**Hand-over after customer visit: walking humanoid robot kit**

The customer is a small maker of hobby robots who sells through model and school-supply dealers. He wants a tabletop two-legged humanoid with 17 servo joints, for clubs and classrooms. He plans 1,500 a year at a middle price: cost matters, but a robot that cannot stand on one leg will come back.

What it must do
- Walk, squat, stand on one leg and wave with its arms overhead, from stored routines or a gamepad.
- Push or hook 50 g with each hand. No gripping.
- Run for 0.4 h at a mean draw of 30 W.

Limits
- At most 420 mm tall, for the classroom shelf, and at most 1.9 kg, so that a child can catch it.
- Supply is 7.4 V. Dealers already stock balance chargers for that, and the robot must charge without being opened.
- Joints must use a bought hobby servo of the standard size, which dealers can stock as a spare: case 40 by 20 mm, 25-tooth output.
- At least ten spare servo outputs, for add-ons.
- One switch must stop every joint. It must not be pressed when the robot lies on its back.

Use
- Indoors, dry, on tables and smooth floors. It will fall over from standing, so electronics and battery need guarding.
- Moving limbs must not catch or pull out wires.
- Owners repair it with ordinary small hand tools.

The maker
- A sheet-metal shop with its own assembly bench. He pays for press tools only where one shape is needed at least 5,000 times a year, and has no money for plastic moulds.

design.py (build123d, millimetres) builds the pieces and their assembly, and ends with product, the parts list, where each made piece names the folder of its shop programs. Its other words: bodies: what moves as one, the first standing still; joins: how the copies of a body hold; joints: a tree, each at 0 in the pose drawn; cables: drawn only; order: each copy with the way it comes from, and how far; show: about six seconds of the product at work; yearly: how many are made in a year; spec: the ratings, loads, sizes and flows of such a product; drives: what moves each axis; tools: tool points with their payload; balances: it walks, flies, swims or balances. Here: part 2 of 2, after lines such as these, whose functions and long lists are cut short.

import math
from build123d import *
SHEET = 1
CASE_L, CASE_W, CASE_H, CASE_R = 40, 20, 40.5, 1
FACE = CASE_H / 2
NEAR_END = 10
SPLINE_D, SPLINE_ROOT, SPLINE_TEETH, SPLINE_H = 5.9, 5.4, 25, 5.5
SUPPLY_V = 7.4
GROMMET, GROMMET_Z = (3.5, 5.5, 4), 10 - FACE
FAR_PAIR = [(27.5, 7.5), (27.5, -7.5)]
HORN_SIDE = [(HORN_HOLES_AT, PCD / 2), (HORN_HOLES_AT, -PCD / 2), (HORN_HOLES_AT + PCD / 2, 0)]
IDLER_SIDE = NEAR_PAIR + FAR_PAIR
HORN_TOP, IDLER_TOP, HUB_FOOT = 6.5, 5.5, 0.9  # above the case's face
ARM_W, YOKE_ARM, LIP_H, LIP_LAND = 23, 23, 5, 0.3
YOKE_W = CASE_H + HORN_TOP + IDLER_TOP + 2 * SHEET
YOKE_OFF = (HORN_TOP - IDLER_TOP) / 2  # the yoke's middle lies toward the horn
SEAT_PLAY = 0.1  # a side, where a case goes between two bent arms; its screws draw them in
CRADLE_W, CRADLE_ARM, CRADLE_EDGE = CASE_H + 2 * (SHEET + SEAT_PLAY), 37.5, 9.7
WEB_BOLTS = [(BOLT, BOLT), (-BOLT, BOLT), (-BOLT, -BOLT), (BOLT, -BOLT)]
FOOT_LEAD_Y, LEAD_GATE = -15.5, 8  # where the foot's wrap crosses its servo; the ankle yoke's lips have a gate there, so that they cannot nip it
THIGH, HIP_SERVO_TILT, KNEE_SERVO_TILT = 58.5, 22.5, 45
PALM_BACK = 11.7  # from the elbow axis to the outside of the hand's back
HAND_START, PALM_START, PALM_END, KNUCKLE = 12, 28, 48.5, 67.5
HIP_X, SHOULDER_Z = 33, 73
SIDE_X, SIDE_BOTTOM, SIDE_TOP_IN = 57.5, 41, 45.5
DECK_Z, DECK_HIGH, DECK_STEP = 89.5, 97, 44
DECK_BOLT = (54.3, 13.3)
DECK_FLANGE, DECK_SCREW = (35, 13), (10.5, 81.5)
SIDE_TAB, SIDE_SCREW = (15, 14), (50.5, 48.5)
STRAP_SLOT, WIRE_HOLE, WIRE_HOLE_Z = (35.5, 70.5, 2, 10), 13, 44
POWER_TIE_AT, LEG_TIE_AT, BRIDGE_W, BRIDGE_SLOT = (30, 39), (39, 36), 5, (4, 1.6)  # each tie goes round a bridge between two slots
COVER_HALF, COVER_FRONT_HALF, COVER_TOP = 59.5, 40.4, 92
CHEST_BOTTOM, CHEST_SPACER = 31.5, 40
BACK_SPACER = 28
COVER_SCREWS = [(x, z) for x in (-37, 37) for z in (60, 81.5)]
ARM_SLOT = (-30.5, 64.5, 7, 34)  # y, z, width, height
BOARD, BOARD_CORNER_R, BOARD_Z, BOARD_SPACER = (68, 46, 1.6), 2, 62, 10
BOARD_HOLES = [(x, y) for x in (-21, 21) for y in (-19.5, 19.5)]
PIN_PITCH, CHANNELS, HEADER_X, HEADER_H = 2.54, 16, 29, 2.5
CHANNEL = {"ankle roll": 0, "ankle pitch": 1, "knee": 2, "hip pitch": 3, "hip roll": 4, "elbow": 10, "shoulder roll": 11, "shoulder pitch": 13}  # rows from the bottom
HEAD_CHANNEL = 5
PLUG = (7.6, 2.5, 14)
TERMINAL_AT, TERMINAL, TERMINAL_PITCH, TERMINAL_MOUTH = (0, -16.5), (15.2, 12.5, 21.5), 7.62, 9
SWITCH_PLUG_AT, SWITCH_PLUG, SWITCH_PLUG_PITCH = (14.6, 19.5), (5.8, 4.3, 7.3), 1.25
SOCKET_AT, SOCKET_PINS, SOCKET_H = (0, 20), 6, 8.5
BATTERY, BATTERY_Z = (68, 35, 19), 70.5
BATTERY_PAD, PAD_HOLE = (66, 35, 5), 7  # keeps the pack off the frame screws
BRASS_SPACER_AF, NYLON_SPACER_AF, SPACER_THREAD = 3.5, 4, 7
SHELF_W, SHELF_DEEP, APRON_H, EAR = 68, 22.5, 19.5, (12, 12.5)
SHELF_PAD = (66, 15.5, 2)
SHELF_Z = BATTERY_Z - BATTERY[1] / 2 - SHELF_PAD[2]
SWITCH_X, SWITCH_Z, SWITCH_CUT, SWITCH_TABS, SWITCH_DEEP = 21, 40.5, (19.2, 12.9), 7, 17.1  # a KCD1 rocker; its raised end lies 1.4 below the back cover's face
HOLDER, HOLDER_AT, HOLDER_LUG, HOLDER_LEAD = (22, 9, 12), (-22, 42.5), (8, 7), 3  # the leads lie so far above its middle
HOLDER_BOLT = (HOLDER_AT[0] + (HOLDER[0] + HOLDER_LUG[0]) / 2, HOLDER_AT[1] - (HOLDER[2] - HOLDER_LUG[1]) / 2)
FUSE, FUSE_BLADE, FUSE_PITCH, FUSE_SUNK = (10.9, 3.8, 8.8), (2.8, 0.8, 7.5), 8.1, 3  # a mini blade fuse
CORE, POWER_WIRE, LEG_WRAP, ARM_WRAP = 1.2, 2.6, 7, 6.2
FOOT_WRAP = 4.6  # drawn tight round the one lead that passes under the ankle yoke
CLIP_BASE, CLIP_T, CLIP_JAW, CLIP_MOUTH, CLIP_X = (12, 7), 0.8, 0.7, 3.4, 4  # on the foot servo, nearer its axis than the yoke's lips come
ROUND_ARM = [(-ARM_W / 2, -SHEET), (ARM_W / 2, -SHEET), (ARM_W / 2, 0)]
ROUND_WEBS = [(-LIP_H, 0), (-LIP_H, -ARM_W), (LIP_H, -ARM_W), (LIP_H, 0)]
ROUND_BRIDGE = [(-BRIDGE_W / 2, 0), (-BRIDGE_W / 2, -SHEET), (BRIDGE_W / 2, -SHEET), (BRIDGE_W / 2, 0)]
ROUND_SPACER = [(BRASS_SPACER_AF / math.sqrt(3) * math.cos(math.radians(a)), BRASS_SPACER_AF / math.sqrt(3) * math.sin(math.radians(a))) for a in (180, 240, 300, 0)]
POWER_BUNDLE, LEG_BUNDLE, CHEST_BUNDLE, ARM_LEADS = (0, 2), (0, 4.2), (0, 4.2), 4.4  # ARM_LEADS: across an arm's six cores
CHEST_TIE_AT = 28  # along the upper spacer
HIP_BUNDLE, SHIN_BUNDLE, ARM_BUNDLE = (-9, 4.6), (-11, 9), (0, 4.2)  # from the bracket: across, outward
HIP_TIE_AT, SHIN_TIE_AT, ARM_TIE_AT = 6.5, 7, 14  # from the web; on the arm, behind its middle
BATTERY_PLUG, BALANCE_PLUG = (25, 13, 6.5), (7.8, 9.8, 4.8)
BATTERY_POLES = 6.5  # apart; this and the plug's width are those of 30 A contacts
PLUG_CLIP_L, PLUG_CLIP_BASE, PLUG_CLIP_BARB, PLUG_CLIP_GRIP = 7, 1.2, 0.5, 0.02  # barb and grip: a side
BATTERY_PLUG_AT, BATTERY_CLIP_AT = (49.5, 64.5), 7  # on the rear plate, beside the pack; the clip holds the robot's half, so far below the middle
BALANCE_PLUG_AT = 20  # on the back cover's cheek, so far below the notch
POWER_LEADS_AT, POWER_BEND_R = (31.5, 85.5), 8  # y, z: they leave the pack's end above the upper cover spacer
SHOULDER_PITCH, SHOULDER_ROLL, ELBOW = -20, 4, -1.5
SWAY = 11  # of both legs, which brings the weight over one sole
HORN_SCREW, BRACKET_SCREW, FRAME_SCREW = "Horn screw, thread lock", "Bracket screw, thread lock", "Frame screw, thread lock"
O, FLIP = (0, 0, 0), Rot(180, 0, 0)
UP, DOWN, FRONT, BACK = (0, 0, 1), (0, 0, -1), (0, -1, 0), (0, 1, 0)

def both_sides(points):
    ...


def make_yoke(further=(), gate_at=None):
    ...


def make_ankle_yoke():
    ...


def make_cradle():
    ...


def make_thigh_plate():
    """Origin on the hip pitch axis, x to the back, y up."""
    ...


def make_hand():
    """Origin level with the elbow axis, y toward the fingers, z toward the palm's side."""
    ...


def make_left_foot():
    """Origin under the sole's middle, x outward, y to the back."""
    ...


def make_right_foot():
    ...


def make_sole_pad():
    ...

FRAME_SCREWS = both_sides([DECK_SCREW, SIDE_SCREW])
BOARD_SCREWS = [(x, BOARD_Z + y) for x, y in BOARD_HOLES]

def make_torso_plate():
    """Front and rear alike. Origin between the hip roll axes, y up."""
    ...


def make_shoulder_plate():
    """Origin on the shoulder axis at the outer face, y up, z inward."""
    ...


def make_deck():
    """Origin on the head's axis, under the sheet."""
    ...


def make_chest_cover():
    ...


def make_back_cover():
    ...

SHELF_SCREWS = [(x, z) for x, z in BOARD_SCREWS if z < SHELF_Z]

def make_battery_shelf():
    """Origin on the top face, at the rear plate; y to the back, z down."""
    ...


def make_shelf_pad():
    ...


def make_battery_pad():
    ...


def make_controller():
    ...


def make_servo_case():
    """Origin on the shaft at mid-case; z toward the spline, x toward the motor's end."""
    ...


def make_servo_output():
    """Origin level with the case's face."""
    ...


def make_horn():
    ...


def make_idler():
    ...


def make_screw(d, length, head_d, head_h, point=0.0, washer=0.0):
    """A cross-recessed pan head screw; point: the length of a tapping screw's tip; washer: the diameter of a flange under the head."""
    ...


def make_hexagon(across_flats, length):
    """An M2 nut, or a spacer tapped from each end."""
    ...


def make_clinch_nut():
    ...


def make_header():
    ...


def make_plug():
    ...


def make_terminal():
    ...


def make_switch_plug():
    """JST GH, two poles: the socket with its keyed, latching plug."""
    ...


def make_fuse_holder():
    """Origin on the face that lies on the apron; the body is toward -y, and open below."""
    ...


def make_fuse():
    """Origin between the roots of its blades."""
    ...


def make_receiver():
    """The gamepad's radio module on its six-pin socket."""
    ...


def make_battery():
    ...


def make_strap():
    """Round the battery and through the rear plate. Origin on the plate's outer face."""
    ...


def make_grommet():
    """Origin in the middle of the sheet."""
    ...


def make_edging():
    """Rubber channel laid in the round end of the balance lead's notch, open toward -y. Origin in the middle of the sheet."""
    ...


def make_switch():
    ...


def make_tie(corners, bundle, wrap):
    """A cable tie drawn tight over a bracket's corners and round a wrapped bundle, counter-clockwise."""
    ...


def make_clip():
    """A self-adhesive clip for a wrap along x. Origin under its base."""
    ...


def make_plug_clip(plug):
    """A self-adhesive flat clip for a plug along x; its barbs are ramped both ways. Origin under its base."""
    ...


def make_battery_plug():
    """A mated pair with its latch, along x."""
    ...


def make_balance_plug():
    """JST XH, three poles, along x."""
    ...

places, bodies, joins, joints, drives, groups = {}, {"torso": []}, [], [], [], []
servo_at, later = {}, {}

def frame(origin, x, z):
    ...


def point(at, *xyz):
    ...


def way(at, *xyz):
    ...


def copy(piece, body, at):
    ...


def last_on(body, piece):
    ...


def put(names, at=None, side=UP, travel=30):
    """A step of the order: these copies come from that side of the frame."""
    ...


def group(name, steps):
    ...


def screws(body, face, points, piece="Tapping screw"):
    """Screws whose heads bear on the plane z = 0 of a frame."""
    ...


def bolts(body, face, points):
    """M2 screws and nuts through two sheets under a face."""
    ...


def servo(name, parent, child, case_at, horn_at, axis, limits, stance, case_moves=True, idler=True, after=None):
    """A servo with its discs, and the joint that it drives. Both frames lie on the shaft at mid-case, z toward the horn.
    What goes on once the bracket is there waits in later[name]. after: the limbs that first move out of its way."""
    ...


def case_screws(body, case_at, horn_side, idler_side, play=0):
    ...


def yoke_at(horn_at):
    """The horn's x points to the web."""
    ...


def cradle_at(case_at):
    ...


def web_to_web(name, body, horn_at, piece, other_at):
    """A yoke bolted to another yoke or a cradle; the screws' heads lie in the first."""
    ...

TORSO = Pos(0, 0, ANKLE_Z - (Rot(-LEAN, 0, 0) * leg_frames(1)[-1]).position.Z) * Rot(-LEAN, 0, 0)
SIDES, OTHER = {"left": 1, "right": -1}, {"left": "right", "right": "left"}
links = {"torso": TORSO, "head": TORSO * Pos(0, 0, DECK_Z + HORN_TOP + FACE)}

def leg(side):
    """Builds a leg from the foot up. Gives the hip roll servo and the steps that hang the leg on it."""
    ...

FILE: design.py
def arm(side):
    """Builds an arm. Gives the shoulder pitch servo and the steps that hang the arm on it."""
    s = SIDES[side]
    out = (s, 0, 0)
    shoulder, upper, hand = [f"{side} {link}" for link in ("shoulder", "upper arm", "hand")]
    root = TORSO * Pos(s * (SIDE_X - FACE), 0, SHOULDER_Z)
    links[shoulder] = root * Rot(SHOULDER_PITCH, 0, 0) * Pos(s * (FACE + HORN_TOP + YOKE_ARM), -YOKE_OFF, 0)
    links[upper] = links[shoulder] * Rot(0, -s * SHOULDER_ROLL, 0)
    elbow = links[upper] * Pos(0, -YOKE_OFF, -CRADLE_ARM - YOKE_ARM)
    links[hand] = elbow * Rot(0, -s * ELBOW, 0)
    pitch_case, pitch_horn = root * frame(O, DOWN, out), root * Rot(SHOULDER_PITCH + 45, 0, 0) * frame(O, DOWN, out)
    roll_case, roll_horn = links[upper] * frame(O, DOWN, BACK), links[shoulder] * frame(O, (-s, 0, 0), BACK)
    elbow_case, elbow_horn = links[hand] * frame(O, DOWN, BACK), elbow * frame(O, UP, BACK)
    pitch_servo = servo(f"{side} shoulder pitch", "torso", shoulder, pitch_case, pitch_horn, s, (-200, 70), SHOULDER_PITCH, case_moves=False, idler=False)
    roll_servo = servo(f"{side} shoulder roll", shoulder, upper, roll_case, roll_horn, -s, (0, 170), SHOULDER_ROLL)
    elbow_servo = servo(f"{side} elbow", upper, hand, elbow_case, elbow_horn, -s, (-90, 90), ELBOW, after={f"{side} shoulder roll": 60})

    palm = copy("Hand", hand, links[hand] * frame((s * PALM_BACK, 0, 0), (0, s, 0), (-s, 0, 0)))
    hand_unit = group(hand, [put(palm), put(elbow_servo, links[hand], UP, 35), *case_screws(hand, elbow_case, HORN_SIDE, FAR_PAIR, SEAT_PLAY)])
    upper_frame = web_to_web(upper + " frame", upper, elbow_horn, "Cradle", cradle_at(roll_case))
    whole = group(f"{side} arm", [put(upper_frame), put(roll_servo, links[upper], UP, 45), *case_screws(upper, roll_case, HORN_SIDE, IDLER_SIDE, SEAT_PLAY),
                                  put(hand_unit, links[upper], DOWN, 35), *later[f"{side} elbow"]])
    at = yoke_at(roll_horn)
    return pitch_servo, pitch_case, [*later[f"{side} shoulder pitch"], put(copy("Yoke", shoulder, at), at), screws(shoulder, at * Pos(0, 0, SHEET), WEB_BOLTS),
                                     put(whole, at, UP, 35), *later[f"{side} shoulder roll"]]


def clinched(name, piece, at, nuts_at):
    """A sheet piece with its clinch nuts pressed in."""
    sheet = copy(piece, "torso", at)
    nuts = [copy("Clinch nut", "torso", nut_at) for nut_at in nuts_at]
    joins.extend([nut, sheet, "press"] for nut in nuts)  # pressed in before the paint, with their threads plugged
    return group(name, [put(sheet), *[put(nut, nut_at, UP, 4) for nut, nut_at in zip(nuts, nuts_at)]])


def inside_plates(x, z):
    return [TORSO * frame((x, y * (FACE - SHEET), z), UP, (0, -y, 0)) for y in (-1, 1)]


def grommet(sheet, at):
    name = copy("Grommet", "torso", at)
    joins.append([name, sheet, "snap"])  # the rubber is squeezed through the hole
    return put(name, at, UP, 6)


def tie(piece, body, at, bracket):
    name = copy(piece, body, at)
    joins.append([name, bracket, "tie"])
    steps.append({"put": [name], "in_place": "tied"})


def torso_plate(name, at, posts, more=()):
    """A torso plate with its spacers: (piece, places), and the steps of what else it carries."""
    plate = copy("Torso plate", "torso", at)
    steps = [put(plate), grommet(plate, at * Pos(0, WIRE_HOLE_Z, SHEET / 2))]
    for piece, points in posts:
        steps += [screws("torso", at * FLIP, [(x, -y) for x, y in points], BRACKET_SCREW), put([copy(piece, "torso", at * Pos(x, y, SHEET)) for x, y in points], at, UP, 7)]
    return plate, group(name, [*steps, *more])


FRONT_AT, REAR_AT = TORSO * frame((0, -FACE, 0), (1, 0, 0), FRONT), TORSO * frame((0, FACE, 0), (-1, 0, 0), BACK)
BOARD_AT = FRONT_AT * Pos(0, BOARD_Z, SHEET + BOARD_SPACER)
PARTS_AT = BOARD_AT * Pos(0, 0, BOARD[2])
BATTERY_AT = REAR_AT * Pos(0, BATTERY_Z, SHEET + BATTERY_PAD[2])
APRON_Y = FACE + SHEET + SHELF_DEEP
APRON_AT = TORSO * frame((0, APRON_Y, 0), (-1, 0, 0), BACK)
SWITCH_AT = APRON_AT * Pos(-SWITCH_X, SWITCH_Z)
HOLDER_PLACE = TORSO * Pos(HOLDER_AT[0], APRON_Y - SHEET, HOLDER_AT[1])
CHEEK_MIDDLE = (COVER_HALF - COVER_FRONT_HALF) / 2
BATTERY_HOLE_AT = TORSO * frame((CHEEK_MIDDLE - COVER_HALF, FACE + 2 * SHEET + BACK_SPACER - CHEEK_MIDDLE, BATTERY_Z), UP, (-1, 1, 0)) * Pos(0, 0, -SHEET / 2)

head_servo = servo("head yaw", "torso", "head", links["head"] * frame(O, BACK, DOWN), links["head"] * Rot(0, 0, 45) * frame(O, BACK, DOWN), -1, (-90, 90), 0, idler=False)
legs, arms = {side: leg(side) for side in SIDES}, {side: arm(side) for side in SIDES}
deck_at = TORSO * Pos(0, 0, DECK_Z - SHEET)
steps = [put(clinched("deck", "Deck", deck_at, [at for x, z in both_sides([DECK_SCREW]) for at in inside_plates(x, z)])),
         put(group("head", [put(head_servo), *later["head yaw"]]), TORSO), screws("torso", deck_at * FLIP, WEB_BOLTS)]
for side, s in SIDES.items():
    side_at = TORSO * frame((s * (SIDE_X + SHEET), 0, SHOULDER_Z), (0, -s, 0), (-s, 0, 0))
    steps += [put(clinched(f"{side} shoulder plate", "Shoulder plate", side_at, inside_plates(s * SIDE_SCREW[0], SIDE_SCREW[1])), TORSO, DOWN),
              *bolts("torso", TORSO * Pos(s * DECK_BOLT[0], 0, DECK_HIGH - 2 * SHEET) * FLIP, [(0, DECK_BOLT[1]), (0, -DECK_BOLT[1])])]
front_plate, front_unit = torso_plate("front plate", FRONT_AT, [("Chest spacer", COVER_SCREWS), ("Board spacer", BOARD_SCREWS)])
shelf = copy("Battery shelf", "torso", TORSO * frame((0, FACE + SHEET, SHELF_Z), (-1, 0, 0), DOWN))
holder, switch = copy("Fuse holder", "torso", HOLDER_PLACE), copy("Power switch", "torso", SWITCH_AT)
shelf_pad = copy("Shelf pad", "torso", TORSO * Pos(0, FACE + SHEET + BATTERY_PAD[2] + SHELF_PAD[1] / 2, SHELF_Z))
joins += [[switch, shelf, "snap"], [shelf_pad, shelf, "glue"]]  # the pad is self-adhesive
rear_plate, rear_unit = torso_plate("rear plate", REAR_AT, [("Back spacer", COVER_SCREWS)], [
    put(shelf, REAR_AT), *bolts("torso", REAR_AT * Pos(0, 0, 2 * SHEET), SHELF_SCREWS), put(holder, TORSO, DOWN),
    *bolts("torso", APRON_AT, [(-HOLDER_BOLT[0], HOLDER_BOLT[1])]), put(switch, APRON_AT, UP, 20), put(shelf_pad, REAR_AT)])
for side, s in SIDES.items():
    pitch_servo, pitch_case, _ = arms[side]
    steps += [{"put": pitch_servo, "path": [way(TORSO, -s * 12, 0, 0), way(TORSO, 0, 0, -60)]}, *case_screws("torso", pitch_case, HORN_SIDE, [])]
steps += [put(front_unit, FRONT_AT), screws("torso", FRONT_AT * Pos(0, 0, SHEET), FRAME_SCREWS, FRAME_SCREW)]
for hip_servo, hip_case, _ in legs.values():
    steps += [put(hip_servo, TORSO, DOWN, 45), *case_screws("torso", hip_case, [], IDLER_SIDE)]
steps += [put(rear_unit, REAR_AT), screws("torso", REAR_AT * Pos(0, 0, SHEET), FRAME_SCREWS, FRAME_SCREW)]
for _, hip_case, hang in legs.values():
    steps += case_screws("torso", hip_case, HORN_SIDE, []) + hang
for _, _, hang in arms.values():
    steps += hang

board = copy("Controller", "torso", BOARD_AT)
on_board = [copy("Servo header", "torso", PARTS_AT * Pos(s * HEADER_X, 0)) for s in SIDES.values()]
on_board += [copy("Power terminal", "torso", PARTS_AT * Pos(*TERMINAL_AT)), copy("Gamepad receiver", "torso", PARTS_AT * Pos(*SOCKET_AT)),
             copy("Switch plug", "torso", PARTS_AT * Pos(*SWITCH_PLUG_AT))]
joins += [[part, board, "solder"] for part in on_board]  # of the receiver and the switch's plug only the sockets are soldered
steps += [put(group("controller", [put(board), put(on_board, BOARD_AT)]), BOARD_AT, UP, 45), screws("torso", PARTS_AT, BOARD_HOLES, "Cover screw")]
plug_at = {f"{side} {joint}": (s, row) for side, s in SIDES.items() for joint, row in CHANNEL.items()} | {"head yaw": (1, HEAD_CHANNEL)}
plug_at = {name: PARTS_AT * Pos(s * HEADER_X, (row - (CHANNELS - 1) / 2) * PIN_PITCH, HEADER_H) for name, (s, row) in plug_at.items()}
for name, at in plug_at.items():
    plug = copy("Servo plug", "torso", at)
    joins.append([plug, on_board[name.startswith("right")], "press"])  # plugged on, and held by its sprung contacts
    steps.append(put(plug, at, UP, 16))
pad, battery = copy("Battery pad", "torso", REAR_AT * Pos(0, BATTERY_Z, SHEET)), copy("Battery", "torso", BATTERY_AT)
strap = copy("Battery strap", "torso", REAR_AT * Pos(0, STRAP_SLOT[1], SHEET))
joins.append([pad, rear_plate, "glue"])  # by adhesive tape
joins += [[strap, battery, "tie"], [strap, rear_plate, "tie"]]
steps += [put(pad, REAR_AT), put(battery, REAR_AT)]
steps.append({"put": [strap], "in_place": "threaded"})  # it hangs open in the rear plate's slots before that goes on, and is closed here
tie("Power tie", "torso", REAR_AT * frame((*POWER_TIE_AT, SHEET), BACK, (1, 0, 0)), rear_plate)
# Neither of the pack's plugs hangs beside the torso: both are clipped inside the covers' outline, out of the right arm's sweep
battery_plug_at = REAR_AT * frame((*BATTERY_PLUG_AT, SHEET + PLUG_CLIP_BASE + BATTERY_PLUG[2] / 2), (0, -1, 0), DOWN)
battery_clip = copy("Battery plug clip", "torso", battery_plug_at * Pos(BATTERY_CLIP_AT, 0, PLUG_CLIP_BASE + BATTERY_PLUG[2] / 2) * FLIP)
battery_plug = copy("Battery plug", "torso", battery_plug_at)
joins += [[battery_clip, rear_plate, "glue"], [battery_plug, battery_clip, "snap"]]  # the clip is self-adhesive
steps += [put(battery_clip, REAR_AT), put(battery_plug, REAR_AT)]
TIED_SPACERS = {s: COVER_SCREWS.index(max(COVER_SCREWS, key=lambda p: (s * p[0], p[1]))) for s in SIDES.values()}
for s, k in TIED_SPACERS.items():  # a pull on a limb's leads ends at these ties, not at the plugs
    tie("Leg tie", "torso", FRONT_AT * frame((s * LEG_TIE_AT[0], LEG_TIE_AT[1], SHEET), (1, 0, 0), FRONT), front_plate)
    tie("Chest tie", "torso", FRONT_AT * Pos(*COVER_SCREWS[k], SHEET + CHEST_TIE_AT) * Rot(0, 0, -s * 120), f"Chest spacer-{k + 1}")

chest_at, back_at = [at * Pos(0, 0, 2 * SHEET + spacer) for at, spacer in ((FRONT_AT, CHEST_SPACER), (REAR_AT, BACK_SPACER))]
back_cover, edging = copy("Back cover", "torso", back_at * Rot(0, 180, 0)), copy("Edging", "torso", BATTERY_HOLE_AT)
fuse = copy("Fuse", "torso", HOLDER_PLACE * Pos(0, -HOLDER[1] / 2, FUSE_SUNK - HOLDER[2] / 2))
joins += [[edging, back_cover, "glue"], [fuse, holder, "press"]]  # the channel is self-adhesive; the holder's sprung contacts grip the blades

# The balance plug stays outside, on the cheek, and is unclipped for charging
balance_clip_at = BATTERY_HOLE_AT * Pos(-BALANCE_PLUG_AT, 0, SHEET / 2)
balance_plug_at = balance_clip_at * Pos(0, 0, PLUG_CLIP_BASE + BALANCE_PLUG[2] / 2)
balance_clip, balance_plug = copy("Balance plug clip", "torso", balance_clip_at), copy("Balance plug", "torso", balance_plug_at)
joins += [[balance_clip, back_cover, "glue"], [balance_plug, balance_clip, "snap"]]  # the clip is self-adhesive
# The arms' leads go through the chest cover's slots before their plugs and ties go on; their loops are drawn out of the slots while the cover slides home
# With the balance plug unclipped the back cover carries no wire, and its notch passes over that lead: the pack is changed with both plugs on
steps += [put(copy("Chest cover", "torso", chest_at * Rot(0, 180, 0)), chest_at, UP, 45), screws("torso", chest_at, COVER_SCREWS, "Cover screw"),
          put(group("back cover", [put(back_cover), put(edging, BATTERY_HOLE_AT, UP, 6), put(balance_clip, balance_clip_at, UP, 6)]), back_at),
          screws("torso", back_at, COVER_SCREWS, "Cover screw"), put(fuse, TORSO, DOWN, 15), put(balance_plug, balance_clip_at, UP, 10)]

HIP_TIE = (YOKE_W / 2, YOKE_OFF, -YOKE_ARM - HIP_TIE_AT)
SHIN_TIE = (YOKE_OFF + CRADLE_W / 2, 0, -YOKE_ARM - SHIN_TIE_AT)
ARM_TIE = (ARM_W / 2, ARM_TIE_AT, -CRADLE_ARM)
for side, s in SIDES.items():
    hip, shin, upper = f"{side} hip", f"{side} shin", f"{side} upper arm"
    tie("Hip tie", hip, links[hip] * frame((s * HIP_TIE[0], *HIP_TIE[1:]), BACK, (0, 0, -s)), next(n for n in bodies[hip] if n.startswith("Yoke")))
    tie("Shin tie", shin, links[shin] * frame((s * SHIN_TIE[0], *SHIN_TIE[1:]), BACK, (0, 0, -s)), last_on(shin, "Cradle"))
    tie("Arm tie", upper, links[upper] * frame((s * ARM_TIE[0], *ARM_TIE[1:]), UP, (0, s, 0)), last_on(upper, "Cradle"))

# Supply: the battery, 7.4 V 2.2 Ah 20C (44 A), through the latching plug (30 A, 60 A peak) and the blade fuse (30 A) to the controller's terminal (41 A),
#   in thin-wall 14 AWG wire (32 A). Walking draws 3 to 6 A with peaks of 12 A, all drives at their rated torque 14 A, and all 17 stalled 39 A.
#   The controller reads the whole current on a shunt, and drops both servo rails above 25 A for a second, or under 6.4 V, until it is switched off and on.
#   The fuse bears 39 A for minutes, backs that up, and is pulled from under the back cover; the pack's own board cuts a short at 45 A.
# Servo rails: 7.4 V, one for each header, each behind an 85 A MOSFET. The left header (21 A stalled) feeds the left leg and arm and the head, the right (18 A) the rest.
# Stop: the rocker carries only the logic's 0.2 A, behind a resettable 0.5 A fuse. The MOSFETs' gate drive hangs on it, so it cuts all drives whatever the processor does.
# Each servo (motor, driver and potentiometer in one case, 2.3 A stalled) takes ground, supply and its pulse over its own three-core lead and 3 A plug.
#   The plugs are the servos' own and have no key; the board is marked. A reversed one passes under 6 mA through its channel's 1k5, and the rails are live
#   only while the processor drives its pins.
# Logic rail: 3.3 V 0.2 A on the board, taken ahead of the MOSFETs,
#   for processor, buzzer and gamepad receiver.
# Leads are 300 long, those of elbows, knees and ankles 450; what is spare beyond the last tie is coiled under the chest cover and is not drawn
# Free length from one fixing to the next, and the most that the joints between them take: arm tie to chest tie 229 and 194,
#   leg tie to hip tie 88 and 76, hip tie to shin tie 120 and 110, shin tie to foot clip 101 and 93.
# The balance plug serves the charger only, which needs no other: the power plug is parted only to change the pack. There are no brakes, fans or outside sensors.
cables = []
DARK_LEAD, RED_LEAD = ("black plastic", "black plastic", "white plastic"), ("black plastic", "red plastic", "white plastic")


def on(body, s, *points):
    """Stops of a cable on a link, with x outward."""
    return [(body, (links[body] * Pos(s * x, y, z)).position) for x, y, z in points]


def headings(stops, start, end):
    """At each stop, the direction of the circle through it and its neighbours."""
    legs = [b[1] - a[1] for a, b in zip(stops, stops[1:])]
    between = [(a / a.length ** 2 + b / b.length ** 2).normalized() for a, b in zip(legs, legs[1:])]
    return [Vector(start or legs[0]).normalized(), *between, Vector(end or legs[-1]).normalized()]


def cable(d, finish, stops, ways):
    cables.append({"d": d, "finish": finish, "through": [[body, [round(v, 2) for v in p], [round(v, 3) for v in w]] for (body, p), w in zip(stops, ways)]})


def wire(d, finish, stops, start=None, end=None):
    cable(d, finish, stops, headings(stops, start, end))


def ribbon(colours, start_at, stops, end_at, start_body):
    """Three cores side by side. They leave one frame along its z and enter the other against its z, lying along x in both."""
    stops = [(start_body, start_at.position), *stops, ("torso", end_at.position)]
    ways = headings(stops, way(start_at, *UP), way(end_at, *DOWN))
    across = [Vector(way(start_at, 1, 0, 0))]
    for before, after in zip(ways, ways[1:]):
        across.append((across[-1] - (before + after) * (across[-1].dot(after) / (1 + before.dot(after)))).normalized())
    twist = across[-1].get_signed_angle(Vector(way(end_at, 1, 0, 0)), ways[-1])
    turns = [twist * k / (len(ways) - 1) for k in range(len(ways))]
    spread = [a.rotate(Axis(O, w), turn) * CORE for a, w, turn in zip(across, ways, turns)]
    spread[-1] *= PIN_PITCH / CORE
    for k, finish in zip((1, 0, -1), colours):
        cable(CORE, finish, [(body, p + a * k) for (body, p), a in zip(stops, spread)], ways)


def plug_top(joint):
    """Ground lies outboard, the signal inboard."""
    return plug_at[joint] * Pos(0, 0, PLUG[2]) * Rot(0, 0, 180 * joint.startswith("right"))


def servo_lead(joint, stops, colours=DARK_LEAD):
    body, case_at = servo_at[joint]
    ribbon(colours, case_at * frame((-NEAR_END - GROMMET[0], 0, GROMMET_Z), BACK, (-1, 0, 0)), stops, plug_top(joint), body)


def row_z(row):
    return BOARD_Z + (row - (CHANNELS - 1) / 2) * PIN_PITCH


def from_outside(s, row):
    return on("torso", s, (42.5, -48, row_z(row)), (36, -57, row_z(row)))


for side, s in SIDES.items():
    foot, ankle, shin, thigh, hip, hand, upper = [f"{side} {link}" for link in ("foot", "ankle", "shin", "thigh", "hip", "hand", "upper arm")]
    # A leg's wrap starts on the foot servo, passes the ankle yoke's gate, and makes a free bow from each fixing to the next
    on_case, in_clip = CASE_W / 2 + FOOT_WRAP / 2 + 0.15, CASE_W / 2 + CLIP_T + FOOT_WRAP / 2
    clipped = [(CLIP_X + end * CLIP_BASE[0] / 2, FOOT_LEAD_Y, in_clip) for end in (-1, 1)]
    leg_tie = (LEG_TIE_AT[0], -FACE - SHEET - LEG_BUNDLE[1], LEG_TIE_AT[1])
    bundle = [*on(foot, s, (-8, FOOT_LEAD_Y, in_clip), *clipped, (20, FOOT_LEAD_Y, on_case), (30, -13, 15)), *on(ankle, s, (40.5, -10, -22)),
              *on(shin, s, (38, -7, -58), (SHIN_TIE[0] + SHIN_BUNDLE[1], SHIN_BUNDLE[0], SHIN_TIE[2]), (36, -1, -11)), *on(thigh, s, (41, 17, -33), (34.5, -1.5, 0)),
              *on(hip, s, (HIP_TIE[0] + HIP_BUNDLE[1], HIP_TIE[1] + HIP_BUNDLE[0], HIP_TIE[2]), (26, -34, -9)),
              *on("torso", s, (55.5, -39.5, 2), (49, -39.5, 11.5), leg_tie, (*leg_tie[:2], leg_tie[2] + 2.5))]
    ways = headings(bundle, None, None)
    cable(FOOT_WRAP, "black plastic", bundle[:6], ways[:6])
    cable(LEG_WRAP, "black plastic", bundle[5:], ways[5:])
    # The ankle roll's loop stays nearer its axis than the yoke's lips
    loops = {"ankle roll": (on(foot, s, (-17.7, -12.7, 0.4), (-18.2, -17.4, 2.1), (-14.5, -20.3, 6)), 0),
             "ankle pitch": (on(ankle, s, (-13.5, -0.5, -19), (-21.5, -9, -16), (-13, -16.5, -12.5), (6, -18, -15), (27, -17, -11), (36, -12, 4)), 7),
             "knee": (on(thigh, s, (-6, -15.5, -THIGH - 13.5), (5, -18.5, -THIGH - 13), (22, -17.5, -THIGH - 9), (33, -7, -THIGH - 1), (39, 8, -THIGH + 11)), 9),
             "hip pitch": (on(thigh, s, (-8.5, -13, 15.5), (-4, -17, 11.5), (8, -23, 5), (21, -19.5, 2)) + on(hip, s, (31, -11, -39)), 11),
             "hip roll": (on("torso", s, (35.5, -14, -19), (38, -21, -17), (47, -17, -3.5), (48, -14.5, 8.5), (46, -24.5, 16), (44, -30.5, 24)), 15)}
    for joint, (loop, joins_at) in loops.items():
        row = CHANNEL[joint]
        rise = on("torso", s, (39.5, -32, row_z(row) + 2)) + from_outside(s, row)
        servo_lead(f"{side} {joint}", loop + bundle[joins_at:] + rise, RED_LEAD if joint == "knee" else DARK_LEAD)

    # An arm's wrap bows round the front of the shoulder and runs on 38 through the cover's slot, where it slides and guards the cores in every pose
    bundle = [*on(upper, s, (ARM_TIE[0] + ARM_BUNDLE[1], ARM_TIE[1] + 1.5, ARM_TIE[2]), (16.5, -9, -33), (23.5, -30, -26.5), (21, -48, -16.5), (10, -54, -10.5)),
              *on("torso", s, (COVER_HALF + 7.5, ARM_SLOT[0] - 3.5, 71.5), (COVER_HALF - SHEET / 2, ARM_SLOT[0], 65), (50, ARM_SLOT[0] + 1.5, 55), (47, ARM_SLOT[0], 44), (47, ARM_SLOT[0] - 10, 35.5))]
    wire(ARM_WRAP, "black plastic", bundle, start=way(links[upper], *FRONT))
    # Inside, its leads hang in a free loop ahead of the chest tie, and feed out as the arm goes overhead
    service_loop = on("torso", s, (47.5, -47, 39), (47.5, -47, 51), (46, -42, 66), (42, -42, 76))
    tied = [("torso", (places["Chest tie"][side == "right"] * Pos(*CHEST_BUNDLE, along)).position) for along in (-2, 2)]
    loops = {"elbow": (on(hand, s, (0.5, -8, 18.5), (7, 4, 16), (16.5, 15.5, 9), (16.5, 22, 17.5)), 0),
             "shoulder roll": (on(upper, s, (4, -11, 19.5), (14, -13.5, 15.5), (17, -14, 0), (20, -20, -15), (23, -34, -21)), 3)}
    for joint, (loop, joins_at) in loops.items():
        row = CHANNEL[joint]
        servo_lead(f"{side} {joint}", loop + bundle[joins_at:] + service_loop + tied + on("torso", s, (38, -57.5, 75), (31.5, -56.5, row_z(row) + 1)))
    row = CHANNEL["shoulder pitch"]
    servo_lead(f"{side} shoulder pitch", on("torso", s, (24, -3.5, 92.3), (17, -11, 93.8), (7, -19.5, 94.5), (4, -25.7, 91), (7.5, -33.5, 87), (18, -46, 86), (27, -55.5, row_z(row) + 5)), RED_LEAD)

servo_lead("head yaw", on("head", 1, (3, -19.5, 11), (12, -22, 10)) + on("torso", 1, (21, -22, 113), (15, -23, 101), (3, -25, 95), (1, -26.5, 88), (8, -26, 84.5), (28, -25.5, 87), (41, -24, 87.5),
                                                                         (46, -25, 73), (45.5, -27, 58), (42, -36, row_z(HEAD_CHANNEL))) + from_outside(1, HEAD_CHANNEL))


def bent_lead(finish, corners):
    """A power lead in straight runs, with an arc at each corner."""
    run, shares = FilletPolyline(*[p for _, p in corners], radius=POWER_BEND_R), [k / 10 for k in range(11)]
    cable(POWER_WIRE, finish, [("torso", run @ share) for share in shares], [run % share for share in shares])


def to_terminal(side):
    """From the rear plate's grommet, through the torso and round the board's lower edge, into a pole."""
    return on("torso", side, (2, 23, 45.3), (2, 18, 45.3), (2, -13, 45.3), (2, -18.5, 45.2), (2.2, -23.3, 43), (2.5, -26.3, 38.5), (2.8, -29.7, 34.2), (3.1, -34.6, 32.6), (3.5, -39.6, 34.7)) + [
        ("torso", (PARTS_AT * Pos(side * TERMINAL_PITCH / 2, TERMINAL_AT[1] - deep, TERMINAL_MOUTH)).position) for deep in (6, 1)]


holder_in, holder_out = [[("torso", (HOLDER_PLACE * Pos(end * HOLDER[0] / 2, -HOLDER[1] / 2, HOLDER_LEAD)).position)] for end in (-1, 1)]
INWARD, UPWARD, along = way(TORSO, 1, 0, 0), way(TORSO, *UP), way(battery_plug_at, 1, 0, 0)
for k, finish in ((1, "red plastic"), (-1, "black plastic")):  # the red pole lies outboard
    pole = lambda end, beyond=0: [("torso", (battery_plug_at * Pos(end * (BATTERY_PLUG[0] / 2 + beyond), -k * BATTERY_POLES / 2, 0)).position)]
    drop = POWER_LEADS_AT[1] - BATTERY_PLUG_AT[1] - BATTERY_PLUG[0] / 2
    bent_lead(finish, on("torso", -1, (BATTERY[0] / 2, POWER_LEADS_AT[0] + 2 * k, POWER_LEADS_AT[1])) + pole(-1, drop) + pole(-1))
    if k > 0:
        bent_lead(finish, pole(1) + pole(1, 10) + [("torso", holder_in[0][1] - Vector(INWARD) * 5)] + holder_in)
        wire(POWER_WIRE, finish, holder_out + on("torso", 1, (-1.5, 35, 44.5)) + to_terminal(1), INWARD, UPWARD)
    else:
        wire(POWER_WIRE, finish, pole(1) + on("torso", -1, (41.5, 24.5, 42), (POWER_TIE_AT[0], FACE + SHEET + POWER_BUNDLE[1], POWER_TIE_AT[1]), (21, 26.5, 39.5), (11, 31, 42),
                                               (4.5, 29, 44.2)) + to_terminal(-1), along, UPWARD)
for k in (1, -1):  # the switch's pair, 26 AWG: through both grommets, up behind the board and over its top edge
    wire(CORE, "red plastic", on("torso", 1, (SWITCH_X + k * SWITCH_TABS / 2, APRON_Y - SWITCH_DEEP + 2, SWITCH_Z + 2.4), (SWITCH_X + k * SWITCH_TABS / 2 - 5, 29 + k, 47.5), (6, 29.5 + k, 47.5),
                                 (-k * 0.7, 23, 47.2), (-k * 0.7, -22.5, 47.2), (1 - k * 0.7, -28, 53), (11 - k * 0.7, -27, 80), (13 - k * 0.7, -33, 88.5), (SWITCH_PLUG_AT[0] - k * 0.6, -44, 87))
         + [("torso", (PARTS_AT * Pos(SWITCH_PLUG_AT[0] - k * SWITCH_PLUG_PITCH / 2, SWITCH_PLUG_AT[1], SWITCH_PLUG[2])).position)], UPWARD, way(PARTS_AT, *DOWN))
for k, finish in zip((1, 0, -1), ("red plastic", "white plastic", "black plastic")):
    through_notch = [("torso", (BATTERY_HOLE_AT * Pos(up, k * CORE, out)).position) for up, out in ((1, 0), (-6, 4.5))]
    wire(CORE, finish, on("torso", -1, (BATTERY[0] / 2, 34 + k * CORE, 77)) + through_notch
         + [("torso", (balance_plug_at * Pos(BALANCE_PLUG[0] / 2, 2.5 * k, 0)).position)], way(TORSO, -1, 0, 0), way(balance_plug_at, -1, 0, 0))

if __name__ == "__main__":
    def copies(piece, shape):
        return [at * shape for at in places[piece]]

    assembly = Compound(children=[
        *copies("Torso plate", make_torso_plate()),  # Torso plate
        *copies("Deck", make_deck()),  # Deck
        *copies("Shoulder plate", make_shoulder_plate()),  # Shoulder plate
        *copies("Chest cover", make_chest_cover()),  # Chest cover
        *copies("Back cover", make_back_cover()),  # Back cover
        *copies("Yoke", make_yoke()),  # Yoke
        *copies("Ankle yoke", make_ankle_yoke()),  # Ankle yoke
        *copies("Cradle", make_cradle()),  # Cradle
        *copies("Thigh plate", make_thigh_plate()),  # Thigh plate
        *copies("Hand", make_hand()),  # Hand
        *copies("Left foot", make_left_foot()),  # Left foot
        *copies("Right foot", make_right_foot()),  # Right foot
        *copies("Sole pad", make_sole_pad()),  # Sole pad
        *copies("Battery shelf", make_battery_shelf()),  # Battery shelf
        *copies("Shelf pad", make_shelf_pad()),  # Shelf pad
        *copies("Controller", make_controller()),  # Controller
        *copies("Battery pad", make_battery_pad()),  # Battery pad
        *copies("Servo case", make_servo_case()),  # Servo case
        *copies("Servo output", make_servo_output()),  # Servo output
        *copies("Horn", make_horn()),  # Horn
        *copies("Idler disc", make_idler()),  # Idler disc
        *copies("Tapping screw", make_screw(2, 5, 3.4, 1.4, point=0.5)),  # Tapping screw
        *copies("Idler screw", make_screw(3, 5, 5.2, 2.1, point=0.6, washer=7)),  # Idler screw
        *copies(HORN_SCREW, make_screw(3, 6, 5.6, 2.4)),  # Horn screw, thread lock
        *copies(FRAME_SCREW, make_screw(3, 6, 5.6, 2.4)),  # Frame screw, thread lock
        *copies(BRACKET_SCREW, make_screw(2, 6, 4, 1.6)),  # Bracket screw, thread lock
        *copies("Cover screw", make_screw(2, 6, 4, 1.6)),  # Cover screw
        *copies("M2 nut", make_hexagon(4, 1.6)),  # M2 nut
        *copies("Clinch nut", make_clinch_nut()),  # Clinch nut
        *copies("Chest spacer", make_hexagon(BRASS_SPACER_AF, CHEST_SPACER)),  # Chest spacer
        *copies("Back spacer", make_hexagon(NYLON_SPACER_AF, BACK_SPACER)),  # Back spacer
        *copies("Board spacer", make_hexagon(BRASS_SPACER_AF, BOARD_SPACER)),  # Board spacer
        *copies("Servo header", make_header()),  # Servo header
        *copies("Servo plug", make_plug()),  # Servo plug
        *copies("Power terminal", make_terminal()),  # Power terminal
        *copies("Gamepad receiver", make_receiver()),  # Gamepad receiver
        *copies("Battery", make_battery()),  # Battery
        *copies("Battery strap", make_strap()),  # Battery strap
        *copies("Power switch", make_switch()),  # Power switch
        *copies("Switch plug", make_switch_plug()),  # Switch plug
        *copies("Fuse holder", make_fuse_holder()),  # Fuse holder
        *copies("Fuse", make_fuse()),  # Fuse
        *copies("Battery plug", make_battery_plug()),  # Battery plug
        *copies("Balance plug", make_balance_plug()),  # Balance plug
        *copies("Grommet", make_grommet()),  # Grommet
        *copies("Edging", make_edging()),  # Edging
        *copies("Power tie", make_tie(ROUND_BRIDGE, POWER_BUNDLE, POWER_WIRE)),  # Power tie
        *copies("Leg tie", make_tie(ROUND_BRIDGE, LEG_BUNDLE, LEG_WRAP)),  # Leg tie
        *copies("Chest tie", make_tie(ROUND_SPACER, CHEST_BUNDLE, ARM_LEADS)),  # Chest tie
        *copies("Hip tie", make_tie(ROUND_ARM, HIP_BUNDLE, LEG_WRAP)),  # Hip tie
        *copies("Shin tie", make_tie(ROUND_ARM, SHIN_BUNDLE, LEG_WRAP)),  # Shin tie
        *copies("Arm tie", make_tie(ROUND_WEBS, ARM_BUNDLE, ARM_WRAP)),  # Arm tie
        *copies("Foot clip", make_clip()),  # Foot clip
        *copies("Battery plug clip", make_plug_clip(BATTERY_PLUG)),  # Battery plug clip
        *copies("Balance plug clip", make_plug_clip(BALANCE_PLUG)),  # Balance plug clip
    ])


def white(folder):
    return {"folder": folder, "material": "aluminium 5052-H32", "finish": "white paint"}


def spacer(length, material="brass", finish="brass"):
    tapped = [(0, SPACER_THREAD), (length, length - SPACER_THREAD)] if length > 2 * SPACER_THREAD else [(0, length)]
    return {"bought": f"hexagon spacer M2x{length}, female both ends", "material": material, "finish": finish,
            "threads": [{"male": False, "d": 2, "pitch": 0.4, "from": [0, 0, start], "to": [0, 0, end]} for start, end in tapped]}


def tapping_screw(head, d, pitch, length=5):
    return {"bought": f"{head} tapping screw {d}x{length}", "material": "steel", "finish": "nickel",
            "threads": [{"male": True, "d": d, "pitch": -pitch, "from": [0, 0, 0], "to": [0, 0, -length]}]}


SERVO = "dual-shaft digital servo LD-2701, 6 to 8.4 V, 1.7 N m, metal gears 300:1, potentiometer"
M2_SCREW = {"bought": "ISO7045 M2x6", "finish": "nickel"}
CABLE_TIE = {"bought": "cable tie 2.5 x 100", "material": "PA6", "finish": "black plastic", "flexible": True}


def pose(seconds, head=0, sway=0, **limbs):
    """A pose of the show. Each arm: pitch, roll, elbow. Each leg: swing outward, lift of the knee; the sole stays level.
    sway: both legs lean so far to the left, which brings the weight over one foot before the other is lifted. A loaded sole is never dragged."""
    move = {"head yaw": head}
    for side, s in SIDES.items():
        swing, lift = limbs.get(f"{side}_leg", (0, 0))
        move |= {f"{side} {joint}": angle for joint, angle in zip(("shoulder pitch", "shoulder roll", "elbow"), limbs.get(f"{side}_arm", (0, 0, 0)))}
        move |= {f"{side} hip roll": swing - s * sway, f"{side} ankle roll": swing - s * sway, f"{side} hip pitch": -lift, f"{side} knee": 2 * lift, f"{side} ankle pitch": -lift}
    return {"move": move, "seconds": seconds}


product = {
    "name": "17-joint servo biped humanoid robot",
    "yearly": 1500,
    "pieces": {
        "Torso plate": white("torso_plate"),
        "Deck": white("deck"),
        "Shoulder plate": white("shoulder_plate"),
        "Chest cover": white("chest_cover"),
        "Back cover": white("back_cover"),
        "Yoke": white("yoke"),
        "Ankle yoke": white("ankle_yoke"),
        "Cradle": white("cradle"),
        "Thigh plate": white("thigh_plate"),
        "Hand": white("hand"),
        "Left foot": white("left_foot"),
        "Right foot": white("right_foot"),
        "Sole pad": {"folder": "sole_pad", "material": "rubber", "finish": "black rubber"},
        "Battery shelf": white("battery_shelf"),
        "Shelf pad": {"folder": "shelf_pad", "material": "foam", "finish": "black foam"},
        "Controller": {"folder": "controller", "material": "FR4", "finish": "black plastic"},

        "Battery pad": {"folder": "battery_pad", "material": "foam", "finish": "black foam"},
        "Servo case": {"bought": SERVO, "material": "PA6-GF30", "finish": "#26282c plastic", "grams": 57},
        "Servo output": {"bought": SERVO, "material": "steel", "finish": "steel", "grams": 2,
                         "threads": [{"male": False, "d": 3, "pitch": 0.5, "from": [0, 0, SPLINE_H], "to": [0, 0, SPLINE_H - 7]}]},
        "Horn": {"bought": "25-tooth disc horn, four holes on 14, from the servo's accessory bag", "material": "PA6-GF30", "finish": "black plastic"},
        "Idler disc": {"bought": "idler disc, bore 6, four holes on 14, from the servo's accessory bag", "material": "acetal (POM)", "finish": "black plastic"},
        "Tapping screw": tapping_screw("pan-head", 2, 0.8),
        "Idler screw": tapping_screw("washer-head", 3, 1.1),
        HORN_SCREW: {"bought": "ISO7045 M3x6", "finish": "blackened steel"},
        FRAME_SCREW: {"bought": "ISO7045 M3x6", "finish": "nickel"},
        BRACKET_SCREW: M2_SCREW,
        "Cover screw": M2_SCREW,  # also holds the controller
        "M2 nut": {"bought": "ISO4032 M2", "finish": "nickel"},
        "Clinch nut": {"bought": "CLINCH M3"},
        "Chest spacer": spacer(CHEST_SPACER),
        "Back spacer": spacer(BACK_SPACER, "PA6", "white plastic"),  # nylon beside the battery
        "Board spacer": spacer(BOARD_SPACER),
        "Servo header": {"bought": "pin header 3 x 16, 2.54 pitch, 3 A a pin", "material": "PBT-GF30", "finish": "black plastic", "grams": 3},
        "Servo plug": {"bought": "three-pin servo plug, 2.54 pitch, 3 A", "material": "PA6", "finish": "black plastic", "grams": 0.4},
        "Power terminal": {"bought": "screw terminal, two poles, 7.62 pitch, 6 mm2, 41 A", "material": "PA6", "finish": "blue plastic", "grams": 7},
        "Gamepad receiver": {"bought": "2.4 GHz gamepad receiver module 3.3 V 0.1 W on a six-pin socket", "material": "ABS", "finish": "black plastic", "grams": 3},
        "Battery": {"bought": "lithium polymer battery 7.4 V 2.2 Ah 20C with 45 A protection board and thermistor", "material": "PVC", "finish": "blue plastic", "grams": 105},
        "Battery strap": {"bought": "hook-and-loop strap 10 x 250", "material": "fabric", "finish": "black fabric", "grams": 2},
        "Power switch": {"bought": "SWITCH rocker", "finish": "black plastic"},
        "Switch plug": {"bought": "JST GH two-pole socket and plug, 1 A", "material": "PA6", "finish": "white plastic", "grams": 0.2},
        "Fuse holder": {"bought": "in-line holder for a mini blade fuse, with lug, 30 A", "material": "PA6", "finish": "black plastic", "grams": 5},
        "Fuse": {"bought": "mini blade fuse 30 A 32 V", "material": "PA6", "finish": "green plastic", "grams": 0.6},
        "Battery plug": {"bought": "latching two-pole battery plug, mated pair, 30 A lasting, 60 A peak", "material": "PA6", "finish": "black plastic", "grams": 6},
        "Balance plug": {"bought": "JST XH three-pole balance plug", "material": "PA6", "finish": "white plastic", "grams": 0.4},
        "Grommet": {"bought": "open rubber grommet, hole 13, bore 9, sheet 1", "material": "rubber", "finish": "black rubber"},
        "Edging": {"bought": "self-adhesive rubber edge channel for sheet 1, cut to 38", "material": "rubber", "finish": "black rubber"},
        "Power tie": CABLE_TIE,
        "Leg tie": CABLE_TIE,
        "Chest tie": CABLE_TIE,
        "Hip tie": CABLE_TIE,
        "Shin tie": CABLE_TIE,
        "Arm tie": CABLE_TIE,
        "Foot clip": {"bought": "self-adhesive cable clip for 4 to 5 mm", "material": "PA6", "finish": "black plastic"},
        "Battery plug clip": {"bought": "self-adhesive flat cable clip for 13 x 6.5 mm", "material": "PA6", "finish": "black plastic"},
        "Balance plug clip": {"bought": "self-adhesive flat cable clip for 9.8 x 4.8 mm", "material": "PA6", "finish": "white plastic"},
    },
    "bodies": bodies,
    "joins": joins,
    "joints": joints,
    "drives": drives,
    "tools": [{"on": f"Hand-{k}", "at": point(links[f"{side} hand"], s * PALM_BACK, 0, -KNUCKLE), "payload_kg": 0.05} for k, (side, s) in enumerate(SIDES.items(), 1)],
    "balances": True,
    "cables": cables,
    "order": groups + steps,
    "show": [pose(0.6, 20, SWAY, left_arm=(0, 85, 0), right_arm=(0, 25, 0)),
             pose(0.5, 20, SWAY, right_leg=(0, 27), left_arm=(0, 85, 0), right_arm=(5, 25, 0)),
             pose(0.5, 0, SWAY, left_arm=(0, 85, 0), right_arm=(0, 25, 0)),
             pose(0.9, -20, -SWAY, left_arm=(0, 45, 0), right_arm=(0, 85, 0)),
             pose(0.7, 60, -SWAY, left_leg=(0, 20), left_arm=(0, 125, 50), right_arm=(0, 85, 0)),
             pose(0.7, 20, -SWAY, left_arm=(0, 85, 0), right_arm=(0, 85, 0)),
             pose(0.6, -60, left_arm=(-60, 45, -25), right_arm=(-60, 45, -25)),
             pose(0.8, 0, left_leg=(0, 27), right_leg=(0, 27), left_arm=(-150, 45, -25), right_arm=(-150, 45, -25)),
             pose(1)],
    "spec": {"grams": 1650, "size": [None, None, 365], "volts": SUPPLY_V, "watts": 30, "run_hours": 0.4},  # the mean draw and the run time are estimates
}
